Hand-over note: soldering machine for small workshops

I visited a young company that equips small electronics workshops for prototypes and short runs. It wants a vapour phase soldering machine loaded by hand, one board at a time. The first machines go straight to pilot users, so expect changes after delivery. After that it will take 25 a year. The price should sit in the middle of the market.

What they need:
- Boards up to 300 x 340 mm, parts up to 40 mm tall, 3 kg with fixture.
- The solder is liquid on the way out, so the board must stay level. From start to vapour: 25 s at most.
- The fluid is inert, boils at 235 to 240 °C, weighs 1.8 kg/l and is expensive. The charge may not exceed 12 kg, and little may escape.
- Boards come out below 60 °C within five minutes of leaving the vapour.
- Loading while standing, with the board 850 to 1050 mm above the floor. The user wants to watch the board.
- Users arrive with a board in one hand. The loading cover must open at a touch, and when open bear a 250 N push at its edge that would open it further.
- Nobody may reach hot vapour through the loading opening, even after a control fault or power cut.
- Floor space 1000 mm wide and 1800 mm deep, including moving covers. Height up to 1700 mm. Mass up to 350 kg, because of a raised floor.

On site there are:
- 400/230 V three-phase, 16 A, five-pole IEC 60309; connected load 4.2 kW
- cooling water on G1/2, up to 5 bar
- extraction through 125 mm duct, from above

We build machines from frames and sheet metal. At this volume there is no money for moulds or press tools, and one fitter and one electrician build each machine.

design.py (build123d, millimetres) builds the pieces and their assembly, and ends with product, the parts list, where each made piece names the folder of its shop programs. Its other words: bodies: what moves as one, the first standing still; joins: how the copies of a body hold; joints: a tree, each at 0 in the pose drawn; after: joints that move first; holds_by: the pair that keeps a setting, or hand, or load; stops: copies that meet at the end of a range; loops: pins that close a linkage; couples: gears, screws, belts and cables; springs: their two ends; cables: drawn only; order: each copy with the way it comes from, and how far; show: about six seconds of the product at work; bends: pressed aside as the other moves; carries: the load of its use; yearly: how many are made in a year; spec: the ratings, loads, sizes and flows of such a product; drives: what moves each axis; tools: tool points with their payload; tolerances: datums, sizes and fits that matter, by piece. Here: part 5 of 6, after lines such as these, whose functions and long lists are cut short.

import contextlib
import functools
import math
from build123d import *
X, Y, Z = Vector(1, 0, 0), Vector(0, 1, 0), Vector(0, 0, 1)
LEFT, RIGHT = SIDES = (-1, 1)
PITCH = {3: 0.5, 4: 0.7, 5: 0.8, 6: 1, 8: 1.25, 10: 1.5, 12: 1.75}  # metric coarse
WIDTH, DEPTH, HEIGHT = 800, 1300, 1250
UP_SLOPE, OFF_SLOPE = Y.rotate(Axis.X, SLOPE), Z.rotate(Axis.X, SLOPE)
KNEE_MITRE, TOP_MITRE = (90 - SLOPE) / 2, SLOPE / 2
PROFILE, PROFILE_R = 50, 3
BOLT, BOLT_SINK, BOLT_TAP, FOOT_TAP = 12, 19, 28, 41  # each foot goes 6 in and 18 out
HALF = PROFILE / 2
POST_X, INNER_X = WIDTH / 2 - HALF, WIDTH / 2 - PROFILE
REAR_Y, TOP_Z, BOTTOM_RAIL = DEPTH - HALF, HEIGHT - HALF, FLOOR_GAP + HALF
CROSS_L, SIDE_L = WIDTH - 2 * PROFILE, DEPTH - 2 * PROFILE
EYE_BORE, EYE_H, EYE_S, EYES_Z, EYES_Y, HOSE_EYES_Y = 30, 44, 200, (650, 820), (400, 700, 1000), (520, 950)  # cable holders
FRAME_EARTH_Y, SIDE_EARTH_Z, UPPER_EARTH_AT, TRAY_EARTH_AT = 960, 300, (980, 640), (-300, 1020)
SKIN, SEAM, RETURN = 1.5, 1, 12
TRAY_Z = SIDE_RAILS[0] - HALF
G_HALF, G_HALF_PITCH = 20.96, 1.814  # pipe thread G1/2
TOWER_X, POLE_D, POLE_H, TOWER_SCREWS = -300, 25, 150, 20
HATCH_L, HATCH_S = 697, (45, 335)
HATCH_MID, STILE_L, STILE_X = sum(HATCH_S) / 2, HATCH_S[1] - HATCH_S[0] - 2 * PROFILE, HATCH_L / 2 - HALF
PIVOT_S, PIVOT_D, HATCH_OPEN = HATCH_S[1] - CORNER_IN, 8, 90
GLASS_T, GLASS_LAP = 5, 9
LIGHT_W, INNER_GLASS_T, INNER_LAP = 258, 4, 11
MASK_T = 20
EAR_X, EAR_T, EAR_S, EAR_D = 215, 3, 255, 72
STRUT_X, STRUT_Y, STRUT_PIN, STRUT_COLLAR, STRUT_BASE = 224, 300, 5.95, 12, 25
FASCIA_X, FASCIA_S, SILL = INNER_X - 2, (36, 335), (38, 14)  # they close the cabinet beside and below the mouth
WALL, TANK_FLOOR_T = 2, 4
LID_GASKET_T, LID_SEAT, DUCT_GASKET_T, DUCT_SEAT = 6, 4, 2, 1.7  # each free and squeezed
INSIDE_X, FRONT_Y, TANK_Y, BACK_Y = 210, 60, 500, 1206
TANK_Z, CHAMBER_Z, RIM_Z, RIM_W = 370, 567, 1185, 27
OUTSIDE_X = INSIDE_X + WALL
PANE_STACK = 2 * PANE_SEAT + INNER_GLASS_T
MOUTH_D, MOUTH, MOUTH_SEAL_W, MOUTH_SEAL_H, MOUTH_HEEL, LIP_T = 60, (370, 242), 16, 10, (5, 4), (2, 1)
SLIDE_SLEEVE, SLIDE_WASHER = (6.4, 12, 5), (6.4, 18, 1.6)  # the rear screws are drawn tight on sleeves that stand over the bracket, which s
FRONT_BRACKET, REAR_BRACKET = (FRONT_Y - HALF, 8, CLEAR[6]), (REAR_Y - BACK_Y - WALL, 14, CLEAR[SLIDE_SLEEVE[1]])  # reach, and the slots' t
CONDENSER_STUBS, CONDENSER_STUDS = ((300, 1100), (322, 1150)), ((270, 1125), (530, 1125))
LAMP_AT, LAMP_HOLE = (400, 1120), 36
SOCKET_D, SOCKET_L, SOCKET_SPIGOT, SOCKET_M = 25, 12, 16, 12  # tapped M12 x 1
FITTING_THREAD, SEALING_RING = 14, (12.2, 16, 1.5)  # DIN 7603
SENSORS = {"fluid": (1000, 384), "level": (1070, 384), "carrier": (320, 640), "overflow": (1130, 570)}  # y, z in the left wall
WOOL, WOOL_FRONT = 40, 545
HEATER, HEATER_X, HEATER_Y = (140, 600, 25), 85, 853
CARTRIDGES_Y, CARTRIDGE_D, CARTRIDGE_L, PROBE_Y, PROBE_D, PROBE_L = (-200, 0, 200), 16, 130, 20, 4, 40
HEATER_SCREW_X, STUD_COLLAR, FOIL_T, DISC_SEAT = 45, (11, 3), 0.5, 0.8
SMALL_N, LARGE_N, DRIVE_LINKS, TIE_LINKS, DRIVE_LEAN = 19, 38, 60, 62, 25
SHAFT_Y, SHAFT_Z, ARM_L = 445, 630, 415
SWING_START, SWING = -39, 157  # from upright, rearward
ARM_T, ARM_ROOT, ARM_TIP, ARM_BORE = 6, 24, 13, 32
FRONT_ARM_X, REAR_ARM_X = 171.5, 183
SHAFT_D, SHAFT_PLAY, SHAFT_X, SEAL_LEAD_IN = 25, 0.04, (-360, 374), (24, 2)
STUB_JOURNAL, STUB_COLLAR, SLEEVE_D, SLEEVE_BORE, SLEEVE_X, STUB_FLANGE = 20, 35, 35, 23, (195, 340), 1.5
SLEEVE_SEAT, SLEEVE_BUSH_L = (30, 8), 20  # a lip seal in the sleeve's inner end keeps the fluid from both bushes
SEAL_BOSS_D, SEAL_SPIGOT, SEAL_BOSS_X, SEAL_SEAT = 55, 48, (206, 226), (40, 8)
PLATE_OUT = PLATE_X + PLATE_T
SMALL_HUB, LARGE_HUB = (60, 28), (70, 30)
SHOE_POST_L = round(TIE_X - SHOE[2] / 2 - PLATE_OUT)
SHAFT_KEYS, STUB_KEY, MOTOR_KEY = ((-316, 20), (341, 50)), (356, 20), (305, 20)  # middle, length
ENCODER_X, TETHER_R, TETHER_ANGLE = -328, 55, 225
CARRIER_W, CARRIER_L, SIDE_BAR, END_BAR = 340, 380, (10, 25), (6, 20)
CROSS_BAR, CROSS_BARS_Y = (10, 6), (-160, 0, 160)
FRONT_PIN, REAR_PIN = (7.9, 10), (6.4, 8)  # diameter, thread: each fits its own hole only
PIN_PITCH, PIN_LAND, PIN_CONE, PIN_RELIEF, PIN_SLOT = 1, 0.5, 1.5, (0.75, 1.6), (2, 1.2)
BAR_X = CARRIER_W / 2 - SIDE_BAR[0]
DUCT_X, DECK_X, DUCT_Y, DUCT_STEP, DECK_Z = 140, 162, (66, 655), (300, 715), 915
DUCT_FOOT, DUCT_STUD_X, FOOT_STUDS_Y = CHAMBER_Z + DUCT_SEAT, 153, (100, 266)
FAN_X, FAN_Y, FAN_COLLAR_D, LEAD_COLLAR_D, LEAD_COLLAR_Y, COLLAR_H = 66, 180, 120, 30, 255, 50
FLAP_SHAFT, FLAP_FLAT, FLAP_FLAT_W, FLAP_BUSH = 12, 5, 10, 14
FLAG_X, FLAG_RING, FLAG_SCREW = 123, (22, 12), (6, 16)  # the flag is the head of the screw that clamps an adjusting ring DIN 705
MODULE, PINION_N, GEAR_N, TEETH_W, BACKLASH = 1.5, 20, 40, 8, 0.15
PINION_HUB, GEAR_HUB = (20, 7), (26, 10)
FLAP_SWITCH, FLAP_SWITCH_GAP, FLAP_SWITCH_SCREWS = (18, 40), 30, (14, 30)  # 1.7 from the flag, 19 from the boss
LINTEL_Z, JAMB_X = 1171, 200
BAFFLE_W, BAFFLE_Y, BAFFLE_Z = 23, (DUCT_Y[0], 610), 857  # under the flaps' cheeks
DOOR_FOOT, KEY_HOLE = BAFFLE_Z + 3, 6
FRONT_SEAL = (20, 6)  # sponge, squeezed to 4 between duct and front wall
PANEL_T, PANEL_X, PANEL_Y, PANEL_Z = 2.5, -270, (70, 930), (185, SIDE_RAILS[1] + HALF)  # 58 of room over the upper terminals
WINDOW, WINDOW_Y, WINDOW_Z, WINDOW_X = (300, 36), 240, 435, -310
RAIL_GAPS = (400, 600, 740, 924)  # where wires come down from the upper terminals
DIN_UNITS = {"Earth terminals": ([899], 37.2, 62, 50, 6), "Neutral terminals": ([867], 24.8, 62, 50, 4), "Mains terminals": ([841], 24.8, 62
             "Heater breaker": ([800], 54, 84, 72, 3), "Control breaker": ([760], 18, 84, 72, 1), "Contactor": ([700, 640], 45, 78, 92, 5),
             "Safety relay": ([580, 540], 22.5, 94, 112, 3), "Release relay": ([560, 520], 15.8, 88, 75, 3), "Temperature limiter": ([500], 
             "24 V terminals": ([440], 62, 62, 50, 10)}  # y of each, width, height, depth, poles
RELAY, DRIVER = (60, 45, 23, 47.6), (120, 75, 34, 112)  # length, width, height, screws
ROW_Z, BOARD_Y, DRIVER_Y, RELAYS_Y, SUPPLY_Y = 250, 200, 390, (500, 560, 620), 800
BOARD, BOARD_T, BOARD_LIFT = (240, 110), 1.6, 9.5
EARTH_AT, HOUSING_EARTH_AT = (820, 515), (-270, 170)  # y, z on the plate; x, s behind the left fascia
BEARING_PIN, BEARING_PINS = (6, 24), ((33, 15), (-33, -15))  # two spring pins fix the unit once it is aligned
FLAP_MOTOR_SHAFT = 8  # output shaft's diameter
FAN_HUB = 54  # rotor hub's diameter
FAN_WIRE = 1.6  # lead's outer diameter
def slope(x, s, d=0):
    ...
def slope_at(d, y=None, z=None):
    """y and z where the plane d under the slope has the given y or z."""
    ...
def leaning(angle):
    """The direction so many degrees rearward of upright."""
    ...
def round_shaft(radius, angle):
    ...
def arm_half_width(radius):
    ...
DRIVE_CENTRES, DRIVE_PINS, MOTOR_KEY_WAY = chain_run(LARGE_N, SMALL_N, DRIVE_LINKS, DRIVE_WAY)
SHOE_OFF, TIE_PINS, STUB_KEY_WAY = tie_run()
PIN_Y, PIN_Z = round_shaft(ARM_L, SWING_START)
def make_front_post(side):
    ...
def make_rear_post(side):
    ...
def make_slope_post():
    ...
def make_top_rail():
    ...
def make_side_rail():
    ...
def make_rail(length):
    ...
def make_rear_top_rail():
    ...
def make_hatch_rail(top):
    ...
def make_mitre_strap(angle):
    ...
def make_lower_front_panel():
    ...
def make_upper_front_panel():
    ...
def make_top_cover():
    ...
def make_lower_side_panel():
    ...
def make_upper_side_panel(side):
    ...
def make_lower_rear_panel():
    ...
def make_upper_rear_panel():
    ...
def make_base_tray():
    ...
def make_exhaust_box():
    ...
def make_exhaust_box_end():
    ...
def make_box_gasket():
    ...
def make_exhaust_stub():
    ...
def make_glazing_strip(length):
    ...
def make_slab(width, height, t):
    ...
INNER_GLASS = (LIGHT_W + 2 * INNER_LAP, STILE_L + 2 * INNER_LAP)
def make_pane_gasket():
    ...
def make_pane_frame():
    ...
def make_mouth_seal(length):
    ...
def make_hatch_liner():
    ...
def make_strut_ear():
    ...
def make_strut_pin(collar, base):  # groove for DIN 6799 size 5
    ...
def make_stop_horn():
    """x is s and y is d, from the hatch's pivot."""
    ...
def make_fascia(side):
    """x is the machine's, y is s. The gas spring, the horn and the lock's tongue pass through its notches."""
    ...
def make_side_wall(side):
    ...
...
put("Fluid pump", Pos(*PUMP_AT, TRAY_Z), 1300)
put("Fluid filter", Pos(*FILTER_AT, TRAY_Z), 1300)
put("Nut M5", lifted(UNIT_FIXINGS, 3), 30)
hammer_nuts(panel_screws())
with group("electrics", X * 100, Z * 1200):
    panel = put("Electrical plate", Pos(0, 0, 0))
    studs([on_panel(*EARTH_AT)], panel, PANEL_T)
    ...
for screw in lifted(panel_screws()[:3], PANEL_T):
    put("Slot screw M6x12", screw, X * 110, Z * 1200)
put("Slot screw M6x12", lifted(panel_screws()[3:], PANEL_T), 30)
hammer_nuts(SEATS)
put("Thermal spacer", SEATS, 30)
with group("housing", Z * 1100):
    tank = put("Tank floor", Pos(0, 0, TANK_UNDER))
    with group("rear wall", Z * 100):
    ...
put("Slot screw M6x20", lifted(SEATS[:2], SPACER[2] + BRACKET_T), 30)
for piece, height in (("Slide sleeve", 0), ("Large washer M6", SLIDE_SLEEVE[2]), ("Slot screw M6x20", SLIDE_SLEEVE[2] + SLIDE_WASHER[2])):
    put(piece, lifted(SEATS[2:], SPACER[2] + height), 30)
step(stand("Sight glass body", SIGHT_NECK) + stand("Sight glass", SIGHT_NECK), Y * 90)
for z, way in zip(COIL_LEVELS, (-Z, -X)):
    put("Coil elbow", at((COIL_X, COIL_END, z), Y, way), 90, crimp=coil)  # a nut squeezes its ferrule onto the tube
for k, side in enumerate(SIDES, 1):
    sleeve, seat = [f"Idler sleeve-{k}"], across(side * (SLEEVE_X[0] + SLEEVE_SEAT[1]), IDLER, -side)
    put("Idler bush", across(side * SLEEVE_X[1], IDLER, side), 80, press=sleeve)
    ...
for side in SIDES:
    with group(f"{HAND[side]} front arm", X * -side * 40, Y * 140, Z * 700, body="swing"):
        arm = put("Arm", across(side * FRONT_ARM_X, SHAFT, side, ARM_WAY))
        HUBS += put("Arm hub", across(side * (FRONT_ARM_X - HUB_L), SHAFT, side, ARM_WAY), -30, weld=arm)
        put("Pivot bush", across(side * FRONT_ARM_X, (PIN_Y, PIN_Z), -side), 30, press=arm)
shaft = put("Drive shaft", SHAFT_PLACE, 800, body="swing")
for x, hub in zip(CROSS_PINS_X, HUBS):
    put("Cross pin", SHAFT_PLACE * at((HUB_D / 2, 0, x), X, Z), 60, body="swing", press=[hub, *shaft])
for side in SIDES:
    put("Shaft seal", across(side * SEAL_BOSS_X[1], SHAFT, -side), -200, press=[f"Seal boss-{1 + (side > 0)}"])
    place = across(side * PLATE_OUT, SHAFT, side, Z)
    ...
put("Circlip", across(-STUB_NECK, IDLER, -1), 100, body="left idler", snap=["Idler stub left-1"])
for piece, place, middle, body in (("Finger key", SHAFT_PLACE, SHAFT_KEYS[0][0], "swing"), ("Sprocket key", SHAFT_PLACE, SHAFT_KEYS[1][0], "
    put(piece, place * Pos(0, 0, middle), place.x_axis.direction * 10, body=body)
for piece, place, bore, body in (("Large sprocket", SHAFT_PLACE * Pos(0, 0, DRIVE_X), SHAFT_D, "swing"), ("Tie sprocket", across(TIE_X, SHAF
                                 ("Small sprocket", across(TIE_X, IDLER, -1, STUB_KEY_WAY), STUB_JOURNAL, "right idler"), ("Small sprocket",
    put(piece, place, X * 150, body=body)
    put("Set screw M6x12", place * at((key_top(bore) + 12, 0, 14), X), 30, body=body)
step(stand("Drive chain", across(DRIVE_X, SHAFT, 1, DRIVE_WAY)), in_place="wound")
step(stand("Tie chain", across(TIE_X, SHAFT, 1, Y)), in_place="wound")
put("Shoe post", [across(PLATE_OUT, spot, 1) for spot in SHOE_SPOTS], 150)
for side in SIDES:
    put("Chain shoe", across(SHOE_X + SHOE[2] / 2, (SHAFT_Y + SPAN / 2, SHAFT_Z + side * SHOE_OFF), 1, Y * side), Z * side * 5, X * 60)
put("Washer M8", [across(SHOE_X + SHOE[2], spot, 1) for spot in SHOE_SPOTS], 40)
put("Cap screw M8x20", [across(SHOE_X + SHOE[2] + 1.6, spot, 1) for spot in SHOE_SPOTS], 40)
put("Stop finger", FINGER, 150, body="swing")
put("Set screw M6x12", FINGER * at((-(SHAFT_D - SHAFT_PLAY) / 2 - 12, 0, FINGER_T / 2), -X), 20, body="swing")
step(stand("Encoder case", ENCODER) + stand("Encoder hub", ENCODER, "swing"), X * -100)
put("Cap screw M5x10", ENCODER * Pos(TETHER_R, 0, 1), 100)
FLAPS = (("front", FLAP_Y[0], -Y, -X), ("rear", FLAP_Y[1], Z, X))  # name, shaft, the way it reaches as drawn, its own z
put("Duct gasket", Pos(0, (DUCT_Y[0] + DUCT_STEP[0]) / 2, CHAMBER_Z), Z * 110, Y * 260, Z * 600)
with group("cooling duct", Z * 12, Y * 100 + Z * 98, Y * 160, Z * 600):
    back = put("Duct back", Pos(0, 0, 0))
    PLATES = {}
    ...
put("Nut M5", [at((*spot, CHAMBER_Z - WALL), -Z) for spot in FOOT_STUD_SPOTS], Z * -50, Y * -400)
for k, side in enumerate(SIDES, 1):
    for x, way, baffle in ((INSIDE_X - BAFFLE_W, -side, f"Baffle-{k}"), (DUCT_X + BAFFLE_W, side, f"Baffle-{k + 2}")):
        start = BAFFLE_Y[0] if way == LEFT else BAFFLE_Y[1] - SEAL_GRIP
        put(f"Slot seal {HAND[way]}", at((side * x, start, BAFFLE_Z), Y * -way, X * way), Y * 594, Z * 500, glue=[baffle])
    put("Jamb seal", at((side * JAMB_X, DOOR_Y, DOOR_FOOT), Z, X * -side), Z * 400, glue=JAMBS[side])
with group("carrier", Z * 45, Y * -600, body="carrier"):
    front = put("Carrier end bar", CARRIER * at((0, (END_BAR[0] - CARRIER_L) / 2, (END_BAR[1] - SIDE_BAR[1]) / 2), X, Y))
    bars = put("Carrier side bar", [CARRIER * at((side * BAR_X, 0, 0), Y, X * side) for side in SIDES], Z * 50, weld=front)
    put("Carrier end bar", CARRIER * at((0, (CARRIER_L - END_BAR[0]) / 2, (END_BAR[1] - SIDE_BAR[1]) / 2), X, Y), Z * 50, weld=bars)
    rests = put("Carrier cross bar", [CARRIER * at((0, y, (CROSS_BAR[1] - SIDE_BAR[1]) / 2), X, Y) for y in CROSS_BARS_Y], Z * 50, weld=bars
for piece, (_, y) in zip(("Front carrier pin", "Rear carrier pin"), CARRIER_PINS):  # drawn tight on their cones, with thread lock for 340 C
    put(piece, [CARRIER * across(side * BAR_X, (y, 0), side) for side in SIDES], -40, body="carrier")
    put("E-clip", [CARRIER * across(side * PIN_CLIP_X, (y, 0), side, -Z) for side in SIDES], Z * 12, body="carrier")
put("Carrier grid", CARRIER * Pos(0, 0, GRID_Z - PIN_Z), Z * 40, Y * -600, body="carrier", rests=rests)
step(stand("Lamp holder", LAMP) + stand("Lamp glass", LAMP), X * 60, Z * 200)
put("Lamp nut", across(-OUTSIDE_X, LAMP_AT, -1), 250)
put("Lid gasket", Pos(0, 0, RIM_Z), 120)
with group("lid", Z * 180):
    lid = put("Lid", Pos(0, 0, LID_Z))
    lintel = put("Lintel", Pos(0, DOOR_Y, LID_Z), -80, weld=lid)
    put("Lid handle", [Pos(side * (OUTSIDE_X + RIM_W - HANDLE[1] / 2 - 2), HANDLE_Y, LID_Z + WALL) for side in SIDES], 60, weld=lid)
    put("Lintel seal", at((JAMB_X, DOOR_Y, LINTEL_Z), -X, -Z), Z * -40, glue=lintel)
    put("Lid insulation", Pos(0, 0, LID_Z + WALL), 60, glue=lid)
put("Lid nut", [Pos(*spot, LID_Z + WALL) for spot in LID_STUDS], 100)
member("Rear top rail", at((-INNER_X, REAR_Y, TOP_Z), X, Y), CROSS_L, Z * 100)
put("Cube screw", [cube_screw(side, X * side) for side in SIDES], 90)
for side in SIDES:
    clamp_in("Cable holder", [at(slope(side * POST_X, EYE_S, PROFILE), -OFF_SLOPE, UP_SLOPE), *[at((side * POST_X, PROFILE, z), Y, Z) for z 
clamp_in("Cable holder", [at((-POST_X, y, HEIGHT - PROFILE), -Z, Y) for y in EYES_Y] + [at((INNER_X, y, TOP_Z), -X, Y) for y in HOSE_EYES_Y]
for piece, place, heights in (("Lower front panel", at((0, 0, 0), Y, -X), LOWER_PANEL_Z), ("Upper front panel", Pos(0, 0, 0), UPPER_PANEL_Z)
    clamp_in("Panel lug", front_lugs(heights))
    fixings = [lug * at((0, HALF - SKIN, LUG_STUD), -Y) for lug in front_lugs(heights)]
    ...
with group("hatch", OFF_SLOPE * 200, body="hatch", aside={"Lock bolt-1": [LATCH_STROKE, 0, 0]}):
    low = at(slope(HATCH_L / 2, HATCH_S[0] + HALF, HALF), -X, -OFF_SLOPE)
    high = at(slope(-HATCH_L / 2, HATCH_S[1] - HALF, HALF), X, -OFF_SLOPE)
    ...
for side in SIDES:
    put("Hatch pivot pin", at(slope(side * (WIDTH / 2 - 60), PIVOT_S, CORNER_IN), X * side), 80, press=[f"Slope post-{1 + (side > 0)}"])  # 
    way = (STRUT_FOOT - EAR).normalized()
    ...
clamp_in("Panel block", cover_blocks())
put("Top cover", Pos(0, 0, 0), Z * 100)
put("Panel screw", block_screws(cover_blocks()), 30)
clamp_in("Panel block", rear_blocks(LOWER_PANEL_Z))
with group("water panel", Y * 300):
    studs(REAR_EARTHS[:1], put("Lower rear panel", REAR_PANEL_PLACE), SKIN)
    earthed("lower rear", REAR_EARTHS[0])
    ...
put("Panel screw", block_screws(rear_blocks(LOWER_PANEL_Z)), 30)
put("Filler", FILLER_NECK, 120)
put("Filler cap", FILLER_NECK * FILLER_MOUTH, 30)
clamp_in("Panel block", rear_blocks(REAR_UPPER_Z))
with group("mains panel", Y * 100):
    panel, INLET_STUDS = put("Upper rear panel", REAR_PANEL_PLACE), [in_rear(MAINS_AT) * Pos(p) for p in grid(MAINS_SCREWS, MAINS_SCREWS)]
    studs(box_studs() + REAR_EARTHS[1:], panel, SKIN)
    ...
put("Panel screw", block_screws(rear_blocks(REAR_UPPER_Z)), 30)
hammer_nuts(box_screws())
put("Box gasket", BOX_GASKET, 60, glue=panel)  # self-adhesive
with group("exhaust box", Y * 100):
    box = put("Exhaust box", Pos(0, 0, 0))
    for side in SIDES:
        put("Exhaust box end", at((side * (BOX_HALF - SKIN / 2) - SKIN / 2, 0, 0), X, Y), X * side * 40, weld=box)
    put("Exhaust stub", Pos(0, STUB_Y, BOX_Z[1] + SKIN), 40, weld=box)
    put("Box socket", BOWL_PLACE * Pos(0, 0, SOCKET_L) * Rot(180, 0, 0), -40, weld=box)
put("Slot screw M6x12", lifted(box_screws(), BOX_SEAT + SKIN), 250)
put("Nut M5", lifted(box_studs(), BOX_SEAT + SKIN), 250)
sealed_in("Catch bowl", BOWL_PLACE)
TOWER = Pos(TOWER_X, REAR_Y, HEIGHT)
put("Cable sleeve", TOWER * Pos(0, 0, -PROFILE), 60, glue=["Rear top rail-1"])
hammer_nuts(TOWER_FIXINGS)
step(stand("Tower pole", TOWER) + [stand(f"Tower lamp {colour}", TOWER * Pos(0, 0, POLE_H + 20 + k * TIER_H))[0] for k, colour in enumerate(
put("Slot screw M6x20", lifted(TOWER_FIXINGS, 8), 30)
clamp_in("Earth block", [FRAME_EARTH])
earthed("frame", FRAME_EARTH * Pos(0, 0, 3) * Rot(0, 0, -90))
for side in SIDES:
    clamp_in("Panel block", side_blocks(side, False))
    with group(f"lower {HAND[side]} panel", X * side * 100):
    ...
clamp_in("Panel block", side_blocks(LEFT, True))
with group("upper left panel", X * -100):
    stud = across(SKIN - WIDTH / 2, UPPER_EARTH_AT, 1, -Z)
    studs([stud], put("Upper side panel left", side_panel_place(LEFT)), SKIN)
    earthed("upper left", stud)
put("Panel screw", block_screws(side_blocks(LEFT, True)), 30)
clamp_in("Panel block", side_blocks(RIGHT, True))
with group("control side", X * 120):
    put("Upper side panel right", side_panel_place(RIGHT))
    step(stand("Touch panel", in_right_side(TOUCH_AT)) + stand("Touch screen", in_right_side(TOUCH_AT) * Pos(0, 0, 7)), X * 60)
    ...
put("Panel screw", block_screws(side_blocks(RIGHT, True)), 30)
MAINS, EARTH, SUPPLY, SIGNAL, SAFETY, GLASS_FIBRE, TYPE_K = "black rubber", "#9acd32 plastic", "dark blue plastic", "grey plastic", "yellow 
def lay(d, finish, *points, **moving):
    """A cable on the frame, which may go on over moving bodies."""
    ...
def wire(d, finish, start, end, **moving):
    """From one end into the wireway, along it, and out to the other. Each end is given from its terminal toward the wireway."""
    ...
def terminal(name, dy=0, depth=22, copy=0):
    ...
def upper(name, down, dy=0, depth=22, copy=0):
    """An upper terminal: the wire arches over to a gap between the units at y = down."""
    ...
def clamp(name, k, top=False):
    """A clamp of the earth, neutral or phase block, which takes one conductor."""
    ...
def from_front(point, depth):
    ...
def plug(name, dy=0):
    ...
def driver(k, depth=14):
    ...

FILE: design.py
def relay(k, side, depth=14):
    return [(PANEL_X - depth, RELAYS_Y[k] + side * 17, ROW_Z + RELAY[0] / 2)]


def supply(k, depth):
    return from_front((PANEL_X - 15, SUPPLY_Y - 99, ROW_Z + 9.5 * k), depth)


def web(y, layer, *points):
    """Through the plate's window from the room under the chamber."""
    z = WINDOW_Z + 8 * (layer - 1)
    return [*points, (list(points[-1])[0], y, z), (PANEL_X - 16 - 8 * layer, y, z)]


def ledge(y, *points, x=WINDOW_X - 8):
    """Down through the ledge's window."""
    return [*points, (x, y, list(points[-1])[2])]


def down_post(x, *points):
    """On through the holders on a slope post and a front post."""
    inside = PROFILE + EYE_H
    return [*points, slope(x, EYE_S + 70, inside), (x, *slope_at(inside, y=inside)), (x, inside, EYES_Z[0] - 40)]


def rear_end(k, *points):
    """Into the wireway's open rear end."""
    return [*points, (PANEL_X - 14 - 8 * k, list(points[-1])[1], list(points[-1])[2])]


def point_on(copy, *point):
    return (WHERE[copy] * Pos(*point)).position


# Mains
INLET_BACK, SWITCH_BACK = point_on("Mains inlet-1", 0, 0, -22), point_on("Main switch block-1", 0, 0, 45)
lay(9, MAINS, INLET_BACK, INLET_BACK - Y * 70, (INLET_BACK.X - 20, INLET_BACK.Y - 70, SWITCH_BACK.Z - 10), SWITCH_BACK + Vector(10, 0, -10))
earth, neutral, phase = (functools.partial(clamp, f"{kind} terminals") for kind in ("Earth", "Neutral", "Mains"))
for k in range(3):
    end = SWITCH_BACK + Vector(8 * k - 12, 0, 10)
    wire(3.5, MAINS, [end, end - Y * 80], phase(k, True))
    wire(3.5, MAINS, phase(k), upper("Heater breaker", RAIL_GAPS[2], 18 * k - 18, 12 + 4 * k))
for side, finish, to in ((LEFT, EARTH, earth(1, True)), (RIGHT, SUPPLY, neutral(0, True))):
    end = INLET_BACK + Vector(side * 10, 0, -14)
    wire(3.5, finish, [end, end - Y * 110], to)
LEADS = {name: point_on(copy, 20, 0, 2.5) for name, copy in EARTHS.items()}
lead = lambda name, *points: [LEADS[name], *[point_on(EARTHS[name], *p) for p in points]]
PLATE_CLAMP = earth(0, True)[0]
lay(3.5, EARTH, *lead("plate", (30, 0, 2.5)), (*PLATE_CLAMP[:2], EARTH_AT[1]), PLATE_CLAMP)
for k, name in enumerate(("upper rear", "lower rear"), 2):
    wire(3.5, EARTH, earth(k, True), lead(name, (60, 0, 2.5), (90, 0, 200)))
wire(3.5, EARTH, earth(4, True), lead("upper left", (55, 0, 2.5), (55, 0, 75)))
wire(3.5, EARTH, earth(5, True), lead("frame", (55, 0, 2.5)))
wire(3.5, EARTH, earth(0), ledge(260, *lead("housing", (HOUSING_EARTH_AT[0] - WINDOW_X + 8, 0, 2.5))))
wire(3, EARTH, earth(1), supply(2, 44))
wire(3.5, EARTH, earth(2), [*lead("lower left", (90, 0, 2.5)), (PANEL_X - 50, 660, SIDE_EARTH_Z - 90)])
wire(3.5, EARTH, earth(3), web(160, 0, *lead("lower right", (90, 0, 2.5)), (330, DEPTH / 2, SIDE_EARTH_Z - 90), (330, 440, TRAY_Z + 5), (-120, 440, TRAY_Z + 5), (-120, 160, TRAY_Z + 5)))
wire(3.5, EARTH, earth(4), lead("base", (45, 0, 2.5)))
wire(7, MAINS, terminal("Heater breaker", 0, 40), upper("Contactor", RAIL_GAPS[1], 0, 40))
wire(7, MAINS, terminal("Contactor", 0, 28), upper("Contactor", RAIL_GAPS[2], 0, 28, 1))
wire(3, MAINS, phase(3), upper("Control breaker", RAIL_GAPS[2], 0, 40))
wire(3, MAINS, terminal("Control breaker", 0, 40), supply(4, 34))
wire(3, SUPPLY, neutral(0), supply(3, 39))

# Heaters: each relay feeds one cartridge in each plate
for k in range(3):
    wire(3, MAINS, terminal("Contactor", 17, 14 + 8 * k, 1), relay(k, -1))
for side in SIDES:
    for k, y in enumerate((*CARTRIDGES_Y, PROBE_Y)):
        for pole in SIDES if y != PROBE_Y else [0]:
            end = (heater_place(side) * Pos(HEATER[0] / 2 + (6 if pole else 12), y, 3 * pole - HEATER[2] / 2)).position
            x, turn = side * (OUTSIDE_X - 32 + 8 * k), TANK_Y - WOOL - 22 - 6 * k
            run = [end, (x, end.Y, end.Z), (x, turn, end.Z)] + [(x - 2 * OUTSIDE_X + 60, turn, end.Z)] * (side == RIGHT)
            slot = (300, 320, 340, 360)[k]
            run = web(slot, 1 + pole, *run, (list(run[-1])[0], slot, end.Z))
            if not pole:
                wire(3, TYPE_K, run, plug("heater") if side == LEFT else terminal("Temperature limiter", 0, 50))
            else:
                wire(2.6, GLASS_FIBRE, run, relay(k, 1, 15 + 4 * side) if pole > 0 else neutral(k + 1, side == RIGHT))

# 24 V and the stop circuit
wire(4, SUPPLY, supply(-1, 49), terminal("24 V terminals", 20, 12))
wire(4, SUPPLY, supply(-3, 55), terminal("24 V terminals", 20, 20))
wire(5, SUPPLY, terminal("24 V terminals", -20), plug("supply"))
wire(4, SUPPLY, terminal("24 V terminals", 20, 28), upper("Contactor", RAIL_GAPS[2], 17, 50))
wire(4, SUPPLY, terminal("Contactor", -17, 40), upper("Safety relay", RAIL_GAPS[0], 0, 50, 1))
wire(6, SUPPLY, terminal("Safety relay", 0, 44, 1), driver(5))
wire(5, SUPPLY, terminal("Safety relay", 0, 34, 1), plug("motor supply"))
wire(4, SUPPLY, terminal("24 V terminals", 0, 12), upper("Safety relay", RAIL_GAPS[0], 0, 14))
wire(4, SUPPLY, terminal("24 V terminals", 0, 22), upper("Temperature limiter", RAIL_GAPS[0], 0, 22))
wire(4, SAFETY, terminal("Safety relay", 0, 12), upper("Safety relay", RAIL_GAPS[0], 0, 32, 1))
wire(4, SAFETY, terminal("Safety relay", 0, 18), terminal("Contactor", -17, 20))
FLOW_ENDS = [point_on("Flow switch-1", z, 13, 36) for z in (35, 45, 25)]
flow = lambda k: rear_end(5, FLOW_ENDS[k], (-OUTSIDE_X - 25, FLOW_ENDS[k].Y, FLOW_ENDS[k].Z), (-OUTSIDE_X - 25, 1110 - 10 * k, FLOW_ENDS[k].Z))
level = lambda hand: rear_end(5 + hand / 2, point_on("Level switch-1", 0, 0, 50) + Z * 4 * hand)
overflow = lambda hand: rear_end(4, point_on("Overflow switch-1", 0, 0, 40) + Y * 3 * hand)
for start, end in ((terminal("Safety relay", 0, 24), upper("Temperature limiter", RAIL_GAPS[1], 0, 36)), (terminal("Temperature limiter", 0, 36), flow(1)), (flow(2), level(-1)),
                   (level(1), overflow(-1)), (overflow(1), upper("Safety relay", RAIL_GAPS[1], 0, 46, 1)), (terminal("Safety relay", 0, 52, 1), terminal("Contactor", -17, 20, 1))):  # the heater interlock, in series
    wire(2.5, SAFETY, start, end)
wire(2.5, SAFETY, upper("Safety relay", RAIL_GAPS[1], 0, 52, 1), upper("Release relay", RAIL_GAPS[1], 0, 30))  # the shut rear flap bridges the guard's contact
wire(2.5, SAFETY, terminal("Release relay", 0, 26), terminal("Safety relay", 0, 56, 1))
wire(4, SIGNAL, terminal("Safety relay", 0, 30), plug("safety", 2))
for k in range(3):
    wire(3, SIGNAL, plug("relays", 3 * k - 3), from_front((PANEL_X - RELAY[2], RELAYS_Y[k] + 17, ROW_Z - 24), 40))
for k, (copy, deep, to, finish) in enumerate((("Stop button contacts-1", 45, terminal("Safety relay", 0, 42), SAFETY), ("Start button contacts-1", 45, terminal("Safety relay", 0, 48), SAFETY), ("Touch panel-1", -34, plug("panel"), SIGNAL))):
    end, x, y = point_on(copy, 0, 0, deep), INNER_X - 18 - 4 * k, 120 + 20 * k
    wire(5, finish, web(y, 2, *down_post(POST_X - 6 + 6 * k, end, (x, end.Y, end.Z), (x, 290, end.Z)), (x, y, 570)), to)
wire(4, SAFETY, plug("lock"), terminal("Release relay", 0, 40))
wire(4, SAFETY, terminal("Release relay", 0, 33), terminal("Release relay", 0, 33, 1))
for k, to in enumerate((terminal("Release relay", 0, 40, 1), terminal("Safety relay", 0, 20, 1), plug("safety", -3))):  # solenoid; guard and bolt contacts; bolt signal
    end = point_on("Guard lock-1", -30 + 12 * k, 0, -40)
    wire(4, SAFETY, ledge(180 - 20 * k, end, end - OFF_SLOPE * 30, (end.X, end.Y + 23, 800)), to)

# Swing drive
wire(4, SIGNAL, plug("driver"), driver(5, 26))
for k, (d, finish, end) in enumerate(((6, MAINS, point_on("Swing motor-1", -56, -7, 48)), (4, SIGNAL, point_on("Swing motor-1", -56, 7, 62)), (4, SUPPLY, point_on("Swing brake-1", -28, 0, 15)))):
    wire(d, finish, web(220 + 20 * k, 2, end, (end.X, 220 + 10 * k, end.Z), (-140 + 10 * k, 220 + 10 * k, end.Z), (-140 + 10 * k, 220 + 20 * k, WINDOW_Z - 60)), driver(k))
for k, (y, z) in enumerate(((300, None), (280, None), (340, 571))):
    end = point_on(f"Swing switch-{k + 1}", 0, 0, -55)
    x, z = end.X + 18, z or end.Z
    wire(4, SIGNAL, ledge(y, end, (x, end.Y, end.Z), (x, end.Y - 40, z), (x, y, z)), driver(3 + k % 2, 14 + 12 * (k // 2)) if k else terminal("Release relay", 0, 13, 1))
wire(4, SIGNAL, terminal("Release relay", 0, 20, 1), driver(3))
ENCODER_OUT = Vector(ENCODER_X - 12, SHAFT_Y - 29, SHAFT_Z)
wire(5, SIGNAL, [ENCODER_OUT, ENCODER_OUT - Y * 56, (WINDOW_X - 8, 360, 560)], driver(4, 26))

# Flaps: up through the lead collar and the cooling duct. Fans.
for k, (name, y, *_) in enumerate(FLAPS):
    for n, (d, end) in enumerate([(2, point_on(f"Flap motor tags-{k + 1}", -96, pole * 10.4, -17.9)) for pole in SIDES] + [(3, point_on(f"Flap motor-{k + 1}", -85, 0, -32.2))]):
        x, y = -6 + 4 * n, LEAD_COLLAR_Y - 3 + 6 * k
        wire(d, SIGNAL, web(180 + 20 * k, n, end, (x, end.Y, end.Z), (x, y, end.Z), (x, y, 500)), plug(f"{name} flap", 3 * n - 3))
    end, y = point_on(f"Flap switch-{k + 1}", 0, -FLAP_SWITCH[1], FLAP_SWITCH[0] / 2), LEAD_COLLAR_Y - 3 + 6 * k
    wire(3, SIGNAL, web(240 + 20 * k, 1, end, end - Z * 40, (7, end.Y - 40, end.Z - 60 - 10 * k), (7, y, end.Z - 60 - 10 * k), (7, y, 500)), terminal("Release relay", 0, 13) if k else plug("front switch"))
    for pole in SIDES:
        end = point_on(f"Fan frame-{k + 1}", pole * FAN_WIRE / 2, 1 - FAN_HUB / 2, FAN_WIRE / 2)
        y = 260 + 20 * k + 2 * pole
        wire(1.3, "red plastic" if pole > 0 else "black plastic", web(y, 0, end, (end.X, y, end.Z)), plug("fans", 1.25 * pole + 2.5 - 5 * k))
wire(3, SIGNAL, terminal("Release relay", 0, 20), plug("rear switch"))

# Sensors, lamps, pump and valve
wire(3, TYPE_K, rear_end(2, point_on("Fluid thermocouple-1", 0, 0, 36)), plug("fluid"))
wire(3, TYPE_K, web(380, 1, point_on("Vapour thermocouple-1", 0, 0, 36)), plug("vapour"))
for k in (-1, 0, 1):
    wire(2, SIGNAL, rear_end(4 + k / 2, point_on("Level switch-1", 0, 0, 50) + Y * 4 * k), plug("level", 2.5 * k))

for k, (end, name) in enumerate(((point_on("Water valve-1", 30, 17, 36), "valve"), (point_on("Flow switch-1", 35, 13, 36), "flow"))):
    wire(4, SIGNAL, rear_end(4 + k, end, (-OUTSIDE_X - 15 * k - 10, end.Y, end.Z), (-OUTSIDE_X - 15 * k - 10, 1130 - 20 * k, end.Z)), plug(name))
PUMP_END = point_on("Fluid pump-1", 60, 0, 30)
wire(4, SUPPLY, web(280, 0, PUMP_END, PUMP_END + X * 25, (PUMP_END.X + 25, 420, PUMP_END.Z), (-100, 420, PUMP_END.Z), (-100, 280, PUMP_END.Z)), plug("pump"))
COCK_END = point_on("Drain cock-1", 0, -45, 104)
wire(4, SUPPLY, web(260, 0, COCK_END, (-90, COCK_END.Y, COCK_END.Z), (-90, 260, COCK_END.Z)), plug("pump"))
LAMP_END = point_on("Lamp holder-1", 0, 0, -45)
wire(4, GLASS_FIBRE, [*down_post(6 - POST_X, LAMP_END, LAMP_END - X * 80), (WINDOW_X - 8, 140, 570)], plug("lamp"))
UNDER_RAIL = HEIGHT - PROFILE - EYE_H
wire(5, SIGNAL, [*down_post(-POST_X, TOWER.position + Z * POLE_H, (TOWER_X, REAR_Y, UNDER_RAIL), (-POST_X, 1150, UNDER_RAIL), (-POST_X, *slope_at(PROFILE + EYE_H, z=UNDER_RAIL))), (TOWER_X, 200, 570)], plug("tower"))

# The carrier's thermocouple: through its gland, along the duct, up the left front arm's face and on along its edge, to which it is laced, with a loop at each pivot
GLAND, FACE_X, LEAD_X = Vector(-OUTSIDE_X - 60, *SENSORS["carrier"]), 1.6 - FRONT_ARM_X, -FRONT_ARM_X - ARM_T / 2
wire(3, TYPE_K, plug("carrier"), ledge(GLAND.Y, (-DUCT_X - 4, SHAFT_Y + 90, 745), (-DUCT_X - 4, GLAND.Y, 745), (-DUCT_X - 4, GLAND.Y, GLAND.Z), GLAND),
     swing=[Vector(x, *round_shaft(r, SWING_START)) + leaning(SWING_START - 90) * out * (arm_half_width(r) + 1.6) for x, r, out in ((FACE_X, 70, 0), (FACE_X, 120, 1.1), (LEAD_X, 160, 1), (LEAD_X, ARM_L - 75, 1))],
     carrier=[(-BAR_X - 5, PIN_Y - 20, PIN_Z - 20), (-BAR_X - 5, PIN_Y - 66, PIN_Z - 20), (-BAR_X - 5, PIN_Y - 66, PIN_Z + 24), (-BAR_X - 5, PIN_Y - 30, PIN_Z + 24), (-BAR_X - 5, PIN_Y + 30, PIN_Z + SIDE_BAR[1] / 2 + 1.5)])

# The swing driver's logic has its own supply, which no safety relay cuts
wire(4, SUPPLY, terminal("24 V terminals", 0, 32), driver(2, 26))

# Cooling water: valve, condenser, coil, flow switch. Fluid: drain, strainer, valve, pump, filter, return. The tank empties by gravity, from the strainer's bowl to the emptying cock.
# Each hose is pushed over its tail and held by an ear clamp
FEED_X, HOSE_X = INNER_X - EYE_H + 7, INNER_X - EYE_H - 7
STUBS, ELBOWS = [Vector(INSIDE_X + 30, *p) for p in CONDENSER_STUBS], [point_on(f"Coil elbow-{k}", 35, 0, 24) for k in (1, 2)]
VALVE, OUTFLOW = point_on("Water valve-1", 0, 0, 85), point_on("Flow switch-1", 0, 0, 85)
lay(14, "blue rubber", VALVE, VALVE - Y * 100, (FEED_X, VALVE.Y - 100, VALVE.Z), (FEED_X, VALVE.Y - 100, TOP_Z), (FEED_X, STUBS[0].Y, TOP_Z), (FEED_X, STUBS[0].Y, STUBS[0].Z), STUBS[0])
lay(14, "blue rubber", STUBS[1], (HOSE_X, STUBS[1].Y, STUBS[1].Z), (HOSE_X, 430, TOP_Z), (HOSE_X, 1160, TOP_Z), (HOSE_X, 1160, 380), (HOSE_X, ELBOWS[0].Y, 380), (ELBOWS[0].X, ELBOWS[0].Y, 380), ELBOWS[0])
lay(14, "red rubber", ELBOWS[1], (60, ELBOWS[1].Y, ELBOWS[1].Z), (60, ELBOWS[1].Y, 275), (60, 1100, 275), (160, 1100, 275), (OUTFLOW.X, 1100, OUTFLOW.Z), OUTFLOW)
DRAIN, NIPPLE = point_on("Drain cock-1", 0, 0, 135), point_on("Return nipple-1", 0, 0, 30)
PUMP_TAILS, FILTER_TAILS = [point_on("Fluid pump-1", -55, side * 14, 75) for side in SIDES], [point_on("Fluid filter-1", side * 18, 0, 200) for side in SIDES]
lay(11, "white plastic", DRAIN, (DRAIN.X, PUMP_TAILS[1].Y, DRAIN.Z), (PUMP_TAILS[1].X, PUMP_TAILS[1].Y, DRAIN.Z), PUMP_TAILS[1])
lay(11, "white plastic", PUMP_TAILS[0], PUMP_TAILS[0] + Z * 45, (FILTER_TAILS[0].X, 280, PUMP_TAILS[0].Z + 45), (FILTER_TAILS[0].X, 280, FILTER_TAILS[0].Z + 55), FILTER_TAILS[0] + Z * 55, FILTER_TAILS[0])
lay(11, "white plastic", FILTER_TAILS[1], FILTER_TAILS[1] + Z * 150, NIPPLE - Z * 48, NIPPLE)
BOWL, SPOUT = (DRAIN_NECK * STRAINER_TAIL).position, point_on("Emptying cock-1", 0, 0, -36)
lay(11, "white plastic", BOWL, BOWL + Y * 80, SPOUT - Y * 100, SPOUT)


if __name__ == "__main__":

    def copies(name, piece):
        return [place * piece for place in AT[name]]

    assembly = Compound(children=[
        *copies("Front post left", make_front_post(LEFT)),  # Front post left
        *copies("Rear post left", make_rear_post(LEFT)),  # Rear post left
        *copies("Front post right", make_front_post(RIGHT)),  # Front post right
        *copies("Rear post right", make_rear_post(RIGHT)),  # Rear post right
        *copies("Slope post", make_slope_post()),  # Slope post
        *copies("Top rail", make_top_rail()),  # Top rail
        *copies("Side rail", make_side_rail()),  # Side rail
        *copies("Cross rail", make_rail(CROSS_L)),  # Cross rail
        *copies("Rear top rail", make_rear_top_rail()),  # Rear top rail
        *copies("Hatch top rail", make_hatch_rail(True)),  # Hatch top rail
        *copies("Hatch bottom rail", make_hatch_rail(False)),  # Hatch bottom rail
        *copies("Hatch stile", make_rail(STILE_L)),  # Hatch stile
        *copies("Knee strap", make_mitre_strap(2 * KNEE_MITRE)),  # Knee strap
        *copies("Brow strap", make_mitre_strap(2 * TOP_MITRE)),  # Brow strap
        *copies("Lower front panel", make_lower_front_panel()),  # Lower front panel
        *copies("Upper front panel", make_upper_front_panel()),  # Upper front panel
        *copies("Top cover", make_top_cover()),  # Top cover
        *copies("Lower side panel", make_lower_side_panel()),  # Lower side panel
        *copies("Upper side panel left", make_upper_side_panel(LEFT)),  # Upper side panel left
        *copies("Upper side panel right", make_upper_side_panel(RIGHT)),  # Upper side panel right
        *copies("Lower rear panel", make_lower_rear_panel()),  # Lower rear panel
        *copies("Upper rear panel", make_upper_rear_panel()),  # Upper rear panel
        *copies("Exhaust box", make_exhaust_box()),  # Exhaust box
        *copies("Exhaust box end", make_exhaust_box_end()),  # Exhaust box end
        *copies("Exhaust stub", make_exhaust_stub()),  # Exhaust stub
        *copies("Box socket", make_turned(BOX_SOCKET_STEPS, SOCKET_M)),  # Box socket
        *copies("Base tray", make_base_tray()),  # Base tray
        *copies("Electrical plate", make_electrical_plate()),  # Electrical plate
        *copies("Hatch liner", make_hatch_liner()),  # Hatch liner
        *copies("Pane frame", make_pane_frame()),  # Pane frame
        *copies("Strut ear", make_strut_ear()),  # Strut ear
        *copies("Strut ear pin", make_strut_pin(STRUT_X - EAR_X, STRUT_COLLAR)),  # Strut ear pin
        *copies("Strut wall pin", make_strut_pin(STRUT_X - INSIDE_X, STRUT_BASE)),  # Strut wall pin
        *copies("Stop horn", make_stop_horn()),  # Stop horn
        *copies("Side wall left", make_side_wall(LEFT)),  # Side wall left
        *copies("Side wall right", make_side_wall(RIGHT)),  # Side wall right
        *copies("Front wall", make_front_wall()),  # Front wall
        *copies("Chamber floor", make_chamber_floor()),  # Chamber floor
        *copies("Tank floor", make_tank_floor()),  # Tank floor
        *copies("Rear wall", make_rear_wall()),  # Rear wall
        *copies("Front bracket", make_housing_bracket(*FRONT_BRACKET)),  # Front bracket
        *copies("Rear bracket", make_housing_bracket(*REAR_BRACKET)),  # Rear bracket
        *copies("Baffle", make_slab(BAFFLE_W, BAFFLE_L, WALL)),  # Baffle
        *copies("Jamb", make_slab(INSIDE_X - JAMB_X, JAMB_L, WALL)),  # Jamb
        *copies("Cooling coil", make_cooling_coil()),  # Cooling coil
        *copies("Coil pad", make_coil_pad()),  # Coil pad
        *copies("Rim corner", make_slab(WALL + RIM_W, RIM_W, WALL)),  # Rim corner
        *copies("Fascia left", make_fascia(LEFT)),  # Fascia left
        *copies("Fascia right", make_fascia(RIGHT)),  # Fascia right
        *copies("Sill", make_slab(2 * FASCIA_X, MOUTH_D - SILL[1], WALL)),  # Sill
        *copies("Fan collar", make_collar(FAN_COLLAR_D)),  # Fan collar
        *copies("Lead collar", make_collar(LEAD_COLLAR_D)),  # Lead collar
        *copies("Rest peg", make_turned(PEG_STEPS)),  # Rest peg
        *copies("Exhaust channel", make_exhaust_channel()),  # Exhaust channel
        *copies("Channel cap", make_channel_cap()),  # Channel cap
        *copies("Wall socket", make_turned(SOCKET_STEPS, SOCKET_M)),  # Wall socket
        *copies("Tank neck", make_tank_neck()),  # Tank neck
        *copies("Seal boss", make_seated(SEAL_BOSS_STEPS, SHAFT_D + 2, SEAL_SEAT)),  # Seal boss
        *copies("Idler sleeve", make_seated(SLEEVE_STEPS, SLEEVE_BORE, SLEEVE_SEAT)),  # Idler sleeve
        *copies("Stand-off", make_post(STAND_OFF_STEPS)),  # Stand-off
        *copies("Lid", make_lid_plate(WALL, False)),  # Lid
        *copies("Lid handle", make_lid_handle()),  # Lid handle
        *copies("Lintel", make_lintel()),  # Lintel
        *copies("Arm", make_arm()),  # Arm
        *copies("Rear arm", make_rear_arm()),  # Rear arm
        *copies("Arm hub", make_arm_hub()),  # Arm hub
        *copies("Drive shaft", make_drive_shaft()),  # Drive shaft
        *copies("Idler stub left", make_idler_stub(LEFT)),  # Idler stub left
        *copies("Idler stub right", make_idler_stub(RIGHT)),  # Idler stub right
        *copies("Stop post", make_post(STOP_POST_STEPS)),  # Stop post
        *copies("Stop bar", make_stop_bar()),  # Stop bar
        *copies("Carrier end bar", make_carrier_bar(END_BAR)),  # Carrier end bar
        *copies("Carrier cross bar", make_carrier_bar(CROSS_BAR)),  # Carrier cross bar
        *copies("Carrier grid", make_carrier_grid()),  # Carrier grid
        *copies("Duct side left", make_duct_side(LEFT)),  # Duct side left
        *copies("Duct side right", make_duct_side(RIGHT)),  # Duct side right
        *copies("Duct back", make_duct_back()),  # Duct back
        *copies("Duct web", make_duct_web()),  # Duct web
        *copies("Duct front", make_slab(2 * (DUCT_X - WALL), DECK_Z - WALL - DUCT_FOOT, WALL)),  # Duct front
        *copies("Deck cover", make_deck_cover()),  # Deck cover
        *copies("Fan deck", make_fan_deck()),  # Fan deck
        *copies("Air vane", make_air_vane()),  # Air vane
        *copies("Drip tray", make_drip_tray()),  # Drip tray
        *copies("Flap", make_flap()),  # Flap
        *copies("Flap hub", make_flap_hub()),  # Flap hub
        *copies("Flap boss", make_turned(BOSS_STEPS, FLAP_BUSH)),  # Flap boss
        *copies("Flap shaft", make_flap_shaft()),  # Flap shaft
        *copies("Motor plate", make_motor_plate()),  # Motor plate
        *copies("Carrier side bar", make_carrier_side_bar()),  # Carrier side bar
        *copies("Front carrier pin", make_carrier_pin(FRONT_PIN)),  # Front carrier pin
        *copies("Rear carrier pin", make_carrier_pin(REAR_PIN)),  # Rear carrier pin
        *copies("Chain shoe", make_chain_shoe()),  # Chain shoe
        *copies("Bearing plate left", make_bearing_plate(LEFT)),  # Bearing plate left
        *copies("Bearing plate right", make_bearing_plate(RIGHT)),  # Bearing plate right
        *copies("Heater plate", make_heater_plate()),  # Heater plate
        *copies("Heater cover", make_heater_cover()),  # Heater cover
        *copies("Stop finger", make_stop_finger()),  # Stop finger
        *copies("Flap gear", make_spur_gear(GEAR_N, GEAR_HUB, FLAP_SHAFT, 5)),  # Flap gear
        *copies("Flap pinion", make_spur_gear(PINION_N, PINION_HUB, FLAP_MOTOR_SHAFT + 0.02, 4)),  # Flap pinion
        *copies("Thermal spacer", make_thermal_spacer()),  # Thermal spacer
        *copies("Glazing strip long", make_glazing_strip(HATCH_L - 2 * PROFILE)),  # Glazing strip long
        *copies("Glazing strip short", make_glazing_strip(STILE_L)),  # Glazing strip short
        *copies("Stop buffer", make_stop_buffer()),  # Stop buffer
        *copies("Pane gasket", make_pane_gasket()),  # Pane gasket
        *copies("Lid gasket", make_lid_plate(LID_GASKET_T, True)),  # Lid gasket
        *copies("Mouth seal long", make_mouth_seal(MOUTH[0])),  # Mouth seal long
        *copies("Mouth seal short", make_mouth_seal(MOUTH[1])),  # Mouth seal short
        *copies("Duct gasket", make_duct_gasket()),  # Duct gasket
        *copies("Lintel seal", make_lip_seal(door_seal_section(), 2 * JAMB_X, SIDES)),  # Lintel seal
        *copies("Jamb seal", make_lip_seal(door_seal_section(), LINTEL_Z - DOOR_FOOT, [1])),  # Jamb seal
        *copies("Threshold seal", make_lip_seal(threshold_section(), 2 * DECK_X)),  # Threshold seal
        *copies("Slot seal left", make_slot_seal(LEFT)),  # Slot seal left
        *copies("Slot seal right", make_slot_seal(RIGHT)),  # Slot seal right
        *copies("Front seal", make_slab(2 * INSIDE_X - SEAM, *FRONT_SEAL)),  # Front seal
        *copies("Box gasket", make_box_gasket()),  # Box gasket
        *copies("Controller board", make_controller_board()),  # Controller board
        *copies("Side insulation left", make_side_wool(LEFT)),  # Side insulation left
        *copies("Side insulation right", make_side_wool(RIGHT)),  # Side insulation right
        *copies("Rear insulation", make_rear_wool()),  # Rear insulation
        *copies("Front insulation", make_front_wool()),  # Front insulation
        *copies("Bottom insulation", make_bottom_wool()),  # Bottom insulation
        *copies("Lid insulation", make_lid_wool()),  # Lid insulation
        *copies("Heater foil", make_heater_foil()),  # Heater foil
        *copies("Hatch insulation", make_slab(STILE_X - HALF - SEAM - LIGHT_W / 2, STILE_L - 2 * SEAM, MASK_T)),  # Hatch insulation
        *copies("Outer pane", make_slab(HATCH_L - 2 * PROFILE + 2 * GLASS_LAP, STILE_L + 2 * GLASS_LAP, GLASS_T)),  # Outer pane
        *copies("Inner pane", make_slab(*INNER_GLASS, INNER_GLASS_T)),  # Inner pane
        *copies("Core bolt", make_cap_screw(BOLT, 60)),  # Core bolt
        *copies("Cube screw", make_cap_screw(BOLT, 30, 7)),  # Cube screw
        *copies("Slot screw M6x12", make_button_screw(6, 12)),  # Slot screw M6x12
        *copies("Slot screw M6x16", make_cap_screw(6, 16)),  # Slot screw M6x16
        *copies("Slot screw M6x20", make_cap_screw(6, 20)),  # Slot screw M6x20
        *copies("Armature screw", make_button_screw(6, 16)),  # Armature screw
        *copies("Panel screw", make_button_screw(5, 12)),  # Panel screw
        *copies("Button screw M4x6", make_button_screw(4, 6)),  # Button screw M4x6
        *copies("Button screw M4x8", make_button_screw(4, 8)),  # Button screw M4x8
        *copies("Board screw", make_cap_screw(3, 8)),  # Board screw
        *copies("Flag screw", make_cap_screw(*FLAG_SCREW)),  # Flag screw
        *copies("Flag ring", make_flag_ring()),  # Flag ring
        *copies("Cap screw M5x10", make_cap_screw(5, 10)),  # Cap screw M5x10
        *copies("Cap screw M4x25", make_cap_screw(4, 25)),  # Cap screw M4x25
        *copies("Cap screw M8x16", make_cap_screw(8, 16)),  # Cap screw M8x16
        *copies("Cap screw M8x20", make_cap_screw(8, 20)),  # Cap screw M8x20
        *copies("Cap screw M8x25", make_cap_screw(8, 25)),  # Cap screw M8x25
        *copies("Bearing bolt", make_hexagon_bolt(BOLT, 30)),  # Bearing bolt
        *copies("Set screw M4x4", make_set_screw(4, 4)),  # Set screw M4x4
        *copies("Set screw M4x6", make_set_screw(4, 6)),  # Set screw M4x6
        *copies("Set screw M4x10", make_set_screw(4, 10)),  # Set screw M4x10
        *copies("Set screw M5x8", make_set_screw(5, 8)),  # Set screw M5x8
        *copies("Set screw M6x5", make_set_screw(6, 5)),  # Set screw M6x5
        *copies("Set screw M6x12", make_set_screw(6, 12)),  # Set screw M6x12
        *copies("Nut M4", make_nut(4)),  # Nut M4
        *copies("Nut M5", make_nut(5)),  # Nut M5
        *copies("Nut M6", make_nut(6)),  # Nut M6
        *copies("Foot nut", make_nut(BOLT)),  # Foot nut
        *copies("Lid nut", make_knurled_nut()),  # Lid nut
        *copies("Washer M8", make_sleeve(8.4, 16, 1.6)),  # Washer M8
        *copies("Washer M12", make_sleeve(13, 24, 2.5)),  # Washer M12
        *copies("Large washer M5", make_sleeve(5.3, 15, 1.2)),  # Large washer M5
        *copies("Large washer M6", make_sleeve(*SLIDE_WASHER)),  # Large washer M6
        *copies("Slide sleeve", make_sleeve(*SLIDE_SLEEVE)),  # Slide sleeve
        *copies("Spring washer M4", make_sleeve(4.3, 9, 0.5)),  # Spring washer M4
        *copies("Clinch nut M4", make_clinch_nut()),  # Clinch nut M4
        *copies("Hard clinch nut M4", make_clinch_nut()),  # Hard clinch nut M4
        *copies("Cross pin", make_spring_pin_pin()),  # Cross pin
        *copies("Hatch pivot pin", make_dowel(PIVOT_D, 60)),  # Hatch pivot pin
        *copies("Bearing pin", make_sleeve(3.6, *BEARING_PIN)),  # Bearing pin
        *copies("Sealing ring", make_sleeve(*SEALING_RING)),  # Sealing ring
        *copies("Stub grommet", make_stub_grommet()),  # Stub grommet
        *copies("Cable sleeve", make_sleeve(6, 7.9, PROFILE)),  # Cable sleeve
        *copies("Gusset", make_gusset()),  # Gusset

        *copies("Cable holder", make_cable_holder()),  # Cable holder
        *copies("Earth block", make_earth_block()),  # Earth block
        *copies("E-clip", make_clip(5, 11, 0.7, 4.1)),  # E-clip
        *copies("Board stand-off", make_sleeve(3, 4.2, BOARD_LIFT + PANEL_T)),  # Board stand-off
        *copies("Circlip", make_circlip()),  # Circlip
        *copies("Disc spring", make_disc_spring()),  # Disc spring
        *copies("Pane spacer", make_sleeve(4.3, 8, PANE_STACK)),  # Pane spacer
        *copies("Clinch stud M4x16", make_stud(4, 16)),  # Clinch stud M4x16
        *copies("Clinch stud M5x12", make_stud(5, 12)),  # Clinch stud M5x12
        *copies("Hard clinch stud M5x16", make_stud(5, 16)),  # Hard clinch stud M5x16
        *copies("Weld stud M4x16", make_stud(4, 16)),  # Weld stud M4x16
        *copies("Weld stud M4x45", make_stud(4, 45)),  # Weld stud M4x45
        *copies("Weld stud M5x12", make_stud(5, 12)),  # Weld stud M5x12
        *copies("Heater stud", make_weld_stud(6, 40, STUD_COLLAR)),  # Heater stud
        *copies("Panel stud", make_weld_stud(5, 12, (6.5, 1))),  # Panel stud
        *copies("Hammer nut", make_hammer_nut()),  # Hammer nut
        *copies("Panel block", make_panel_block()),  # Panel block
        *copies("Panel lug", make_panel_lug()),  # Panel lug
        *copies("Hatch buffer", make_hatch_buffer()),  # Hatch buffer
        *copies("Corner cube", make_corner_cube()),  # Corner cube
        *copies("Foot stud", make_foot_stud()),  # Foot stud
        *copies("Foot base", make_foot_base()),  # Foot base
        *copies("Gas spring tube", make_strut_tube()),  # Gas spring tube
        *copies("Gas spring rod", make_strut_rod()),  # Gas spring rod
        *copies("Guard lock", make_guard_lock()),  # Guard lock
        *copies("Lock bolt", make_lock_bolt()),  # Lock bolt
        *copies("Lock armature", make_lock_armature()),  # Lock armature
        *copies("Tower pole", make_tower_pole()),  # Tower pole
        *copies("Tower lamp green", make_tower_lamp()),  # Tower lamp green
        *copies("Tower lamp amber", make_tower_lamp()),  # Tower lamp amber
        *copies("Tower lamp red", make_tower_lamp()),  # Tower lamp red
        *copies("Pivot bush", make_bush(8, 10, 7.5, 15)),  # Pivot bush
        *copies("Flap bush", make_bush(FLAP_SHAFT, FLAP_BUSH, 9, 20)),  # Flap bush
        *copies("Idler bush", make_bush(STUB_JOURNAL, SLEEVE_BORE, 21.5, 30)),  # Idler bush
        *copies("Inner idler bush", make_sleeve(STUB_JOURNAL, SLEEVE_BORE, SLEEVE_BUSH_L)),  # Inner idler bush
        *copies("Thrust washer", make_sleeve(STUB_JOURNAL + 2, 38, STUB_FLANGE)),  # Thrust washer
        *copies("Idler seal", make_shaft_seal(STUB_JOURNAL, SLEEVE_SEAT[0])),  # Idler seal
        *copies("Shaft seal", make_shaft_seal(SHAFT_D, SEAL_SEAT[0])),  # Shaft seal
        *copies("Bearing housing", make_bearing_housing()),  # Bearing housing
        *copies("Bearing outer ring", make_bearing_outer_ring()),  # Bearing outer ring
        *copies("Bearing inner ring", make_bearing_inner_ring()),  # Bearing inner ring
        *copies("Finger key", make_key(SHAFT_D, SHAFT_KEYS[0][1])),  # Finger key
        *copies("Sprocket key", make_key(SHAFT_D, SHAFT_KEYS[1][1])),  # Sprocket key
        *copies("Small key", make_key(STUB_JOURNAL, STUB_KEY[1])),  # Small key
        *copies("Large sprocket", make_sprocket(LARGE_N, SHAFT_D, LARGE_HUB)),  # Large sprocket
        *copies("Tie sprocket", make_sprocket(SMALL_N, SHAFT_D, SMALL_HUB)),  # Tie sprocket
        *copies("Small sprocket", make_sprocket(SMALL_N, STUB_JOURNAL, SMALL_HUB)),  # Small sprocket
        *copies("Drive chain", make_chain(DRIVE_PINS)),  # Drive chain
        *copies("Tie chain", make_chain(TIE_PINS)),  # Tie chain
        *copies("Swing gearbox", make_gearbox()),  # Swing gearbox
        *copies("Swing gearbox shaft", make_gearbox_shaft()),  # Swing gearbox shaft
        *copies("Swing motor", make_swing_motor()),  # Swing motor
        *copies("Swing brake", make_swing_brake()),  # Swing brake
        *copies("Encoder case", make_encoder_case()),  # Encoder case
        *copies("Encoder hub", make_encoder_hub()),  # Encoder hub
        *copies("Tether post", make_spacer_post(5, 8, -ENCODER_X - PLATE_OUT, 8)),  # Tether post
        *copies("Shoe post", make_spacer_post(8, 13, SHOE_POST_L, 10)),  # Shoe post
        *copies("Cover post", make_spacer_post(6, 10, WOOL)),  # Cover post
        *copies("Swing switch", make_round_switch()),  # Swing switch
        *copies("Switch nut", make_nut(BOLT)),  # Switch nut
        *copies("Flap switch", make_block_switch()),  # Flap switch
        *copies("Flap gearbox", make_flap_motor_gearbox()),  # Flap gearbox
        *copies("Flap motor", make_flap_motor_motor()),  # Flap motor
        *copies("Flap motor tags", make_flap_motor_tags()),  # Flap motor tags
        *copies("Flap motor shaft", make_flap_motor_shaft()),  # Flap motor shaft
        *copies("Fan frame", make_fan_frame()),  # Fan frame
        *copies("Fan rotor", make_fan_rotor()),  # Fan rotor
        *copies("Cartridge heater", make_cartridge()),  # Cartridge heater
        *copies("Heater thermocouple", make_plate_probe()),  # Heater thermocouple
        *copies("Fluid thermocouple", make_screw_in(3, 40, 10, 36)),  # Fluid thermocouple
        *copies("Vapour thermocouple", make_vapour_probe()),  # Vapour thermocouple
        *copies("Level switch", make_screw_in(8, 20, 14, 50)),  # Level switch
        *copies("Overflow switch", make_screw_in(6, 10, 14, 40)),  # Overflow switch
        *copies("Sensor gland", make_screw_in(0, 0, 14, 16, 3.2)),  # Sensor gland
        *copies("Return nipple", make_screw_in(0, 0, 9, 30, 6)),  # Return nipple
        *copies("Fluid strainer", make_fluid_strainer()),  # Fluid strainer
        *copies("Sight glass body", make_sight_glass()),  # Sight glass body
        *copies("Sight glass", make_sight_pane()),  # Sight glass
        *copies("Filler", make_filler()),  # Filler
        *copies("Filler cap", make_filler_cap()),  # Filler cap
        *copies("Catch bowl", make_catch_bowl()),  # Catch bowl
        *copies("Drain cock", make_drain_cock()),  # Drain cock
        *copies("Emptying cock", make_emptying_cock()),  # Emptying cock
        *copies("Fluid pump", make_pump()),  # Fluid pump
        *copies("Fluid filter", make_filter()),  # Fluid filter
        *copies("Recovery condenser", make_condenser()),  # Recovery condenser
        *copies("Coil elbow", make_coil_elbow()),  # Coil elbow
        *copies("Bulkhead union", make_bulkhead()),  # Bulkhead union
        *copies("Bulkhead nut", make_nut(G_HALF, 27, 6)),  # Bulkhead nut
        *copies("Water strainer", make_strainer()),  # Water strainer
        *copies("Water valve", make_water_unit(34)),  # Water valve
        *copies("Flow switch", make_water_unit(26)),  # Flow switch
        *copies("Lamp holder", make_lamp_holder()),  # Lamp holder
        *copies("Lamp glass", make_lamp_glass()),  # Lamp glass
        *copies("Lamp nut", make_nut(LAMP_HOLE, 42, 5)),  # Lamp nut
        *copies("DIN rail", make_din_rail()),  # DIN rail
        *copies("Mains terminals", make_din_unit(*DIN_UNITS["Mains terminals"][1:])),  # Mains terminals
        *copies("Neutral terminals", make_din_unit(*DIN_UNITS["Neutral terminals"][1:])),  # Neutral terminals
        *copies("Earth terminals", make_din_unit(*DIN_UNITS["Earth terminals"][1:])),  # Earth terminals
        *copies("24 V terminals", make_din_unit(*DIN_UNITS["24 V terminals"][1:])),  # 24 V terminals
        *copies("Heater breaker", make_din_unit(*DIN_UNITS["Heater breaker"][1:])),  # Heater breaker
        *copies("Control breaker", make_din_unit(*DIN_UNITS["Control breaker"][1:])),  # Control breaker
        *copies("Contactor", make_din_unit(*DIN_UNITS["Contactor"][1:])),  # Contactor
        *copies("Safety relay", make_din_unit(*DIN_UNITS["Safety relay"][1:])),  # Safety relay
        *copies("Release relay", make_din_unit(*DIN_UNITS["Release relay"][1:])),  # Release relay
        *copies("Temperature limiter", make_din_unit(*DIN_UNITS["Temperature limiter"][1:])),  # Temperature limiter
        *copies("Wireway", make_wireway()),  # Wireway
        *copies("Wireway cover", make_wireway_cover()),  # Wireway cover
        *copies("Solid state relay", make_eared_unit(*RELAY)),  # Solid state relay
        *copies("Swing driver", make_eared_unit(*DRIVER)),  # Swing driver
        *copies("Power supply", make_power_supply()),  # Power supply
        *copies("Edge grommet", make_edge_grommet()),  # Edge grommet
        *copies("Earth washer", make_sleeve(5.3, 10, 0.6)),  # Earth washer
        *copies("Earth terminal", make_ring_terminal()),  # Earth terminal
        *copies("Mains inlet", make_mains_inlet()),  # Mains inlet
        *copies("Main switch plate", make_operator_collar(56, 5)),  # Main switch plate
        *copies("Main switch knob", make_switch_knob()),  # Main switch knob
        *copies("Main switch block", make_contact_block(43, 43, 45)),  # Main switch block
        *copies("Stop button collar", make_operator_collar(50, 8)),  # Stop button collar
        *copies("Stop button head", make_stop_head()),  # Stop button head
        *copies("Stop button contacts", make_contact_block(30, 38, 45)),  # Stop button contacts
        *copies("Start button", make_operator_collar(29, 10)),  # Start button
        *copies("Start button contacts", make_contact_block(30, 38, 45)),  # Start button contacts
        *copies("Touch panel", make_touch_panel()),  # Touch panel
        *copies("Touch screen", make_slab(118, 88, 1.5)),  # Touch screen
    ])


# ---- The product


def made(folder, material, finish, **more):
    return {"folder": folder, "material": material, "finish": finish, **more}


profile = functools.partial(made, material="aluminium 6063-T6", finish="anodised aluminium")
aluminium = functools.partial(made, material="aluminium 6061-T6", finish="aluminium")
painted = functools.partial(made, material="steel DC01", finish="#e6e6df paint")
plated = functools.partial(made, material="mild steel S235", finish="zinc steel")
galvanised = functools.partial(made, material="galvanised steel DX51D", finish="zinc steel")
stainless = functools.partial(made, material="stainless steel 304", finish="stainless steel")
sponge = functools.partial(made, material="foam", finish="#b5482f rubber")  # closed-cell silicone sponge for 200 C
fluoro = functools.partial(made, material="rubber FKM", finish="black rubber")


def stainless_part(name):
    return {"bought": name, "material": "stainless steel 304", "finish": "stainless steel"}


def unit(name, material, finish, grams, *threads, **more):
    return {"bought": name, "material": material, "finish": finish, "grams": grams, **({"threads": list(threads)} if threads else {}), **more}


def thread(male, d, start, end, pitch=None):
    return {"male": male, "d": d, "pitch": pitch or PITCH[d], "from": list(start), "to": list(end)}


def pin_thread(size):
    return [thread(True, size[1], (0, 0, PIN_LAND + PIN_CONE + PIN_RELIEF[1]), (0, 0, SIDE_BAR[0]), PIN_PITCH)]


def weld_stud(d, length):
    return unit(f"capacitor-discharge weld stud M{d} x {length} without flange, stainless A2", "stainless steel 304", "stainless steel", round(0.005 * d * d * length, 1), thread(True, d, (0, 0, 0), (0, 0, length)))


FOOT_NAME = "machine foot M12 x 100 with swivel base 50, 450 kg"
SPRING_NAME = "gas spring with eyes 6/15, stroke 150, length 365, 120 N, damped"
TOWER_NAME = "signal tower 45 mm on a pole, three lamps, 24 V 3 W"
LOCK_NAME = "guard lock, spring-locked and released by its solenoid, with manual release, two safety channels that close only with the tongue in and the bolt home, and a bolt signal contact, 24 V 0.3 A, holds 1000 N"
BEARING_NAME = "two-bolt flanged ball bearing unit UCFL205, bore 25, locked by grub screws"
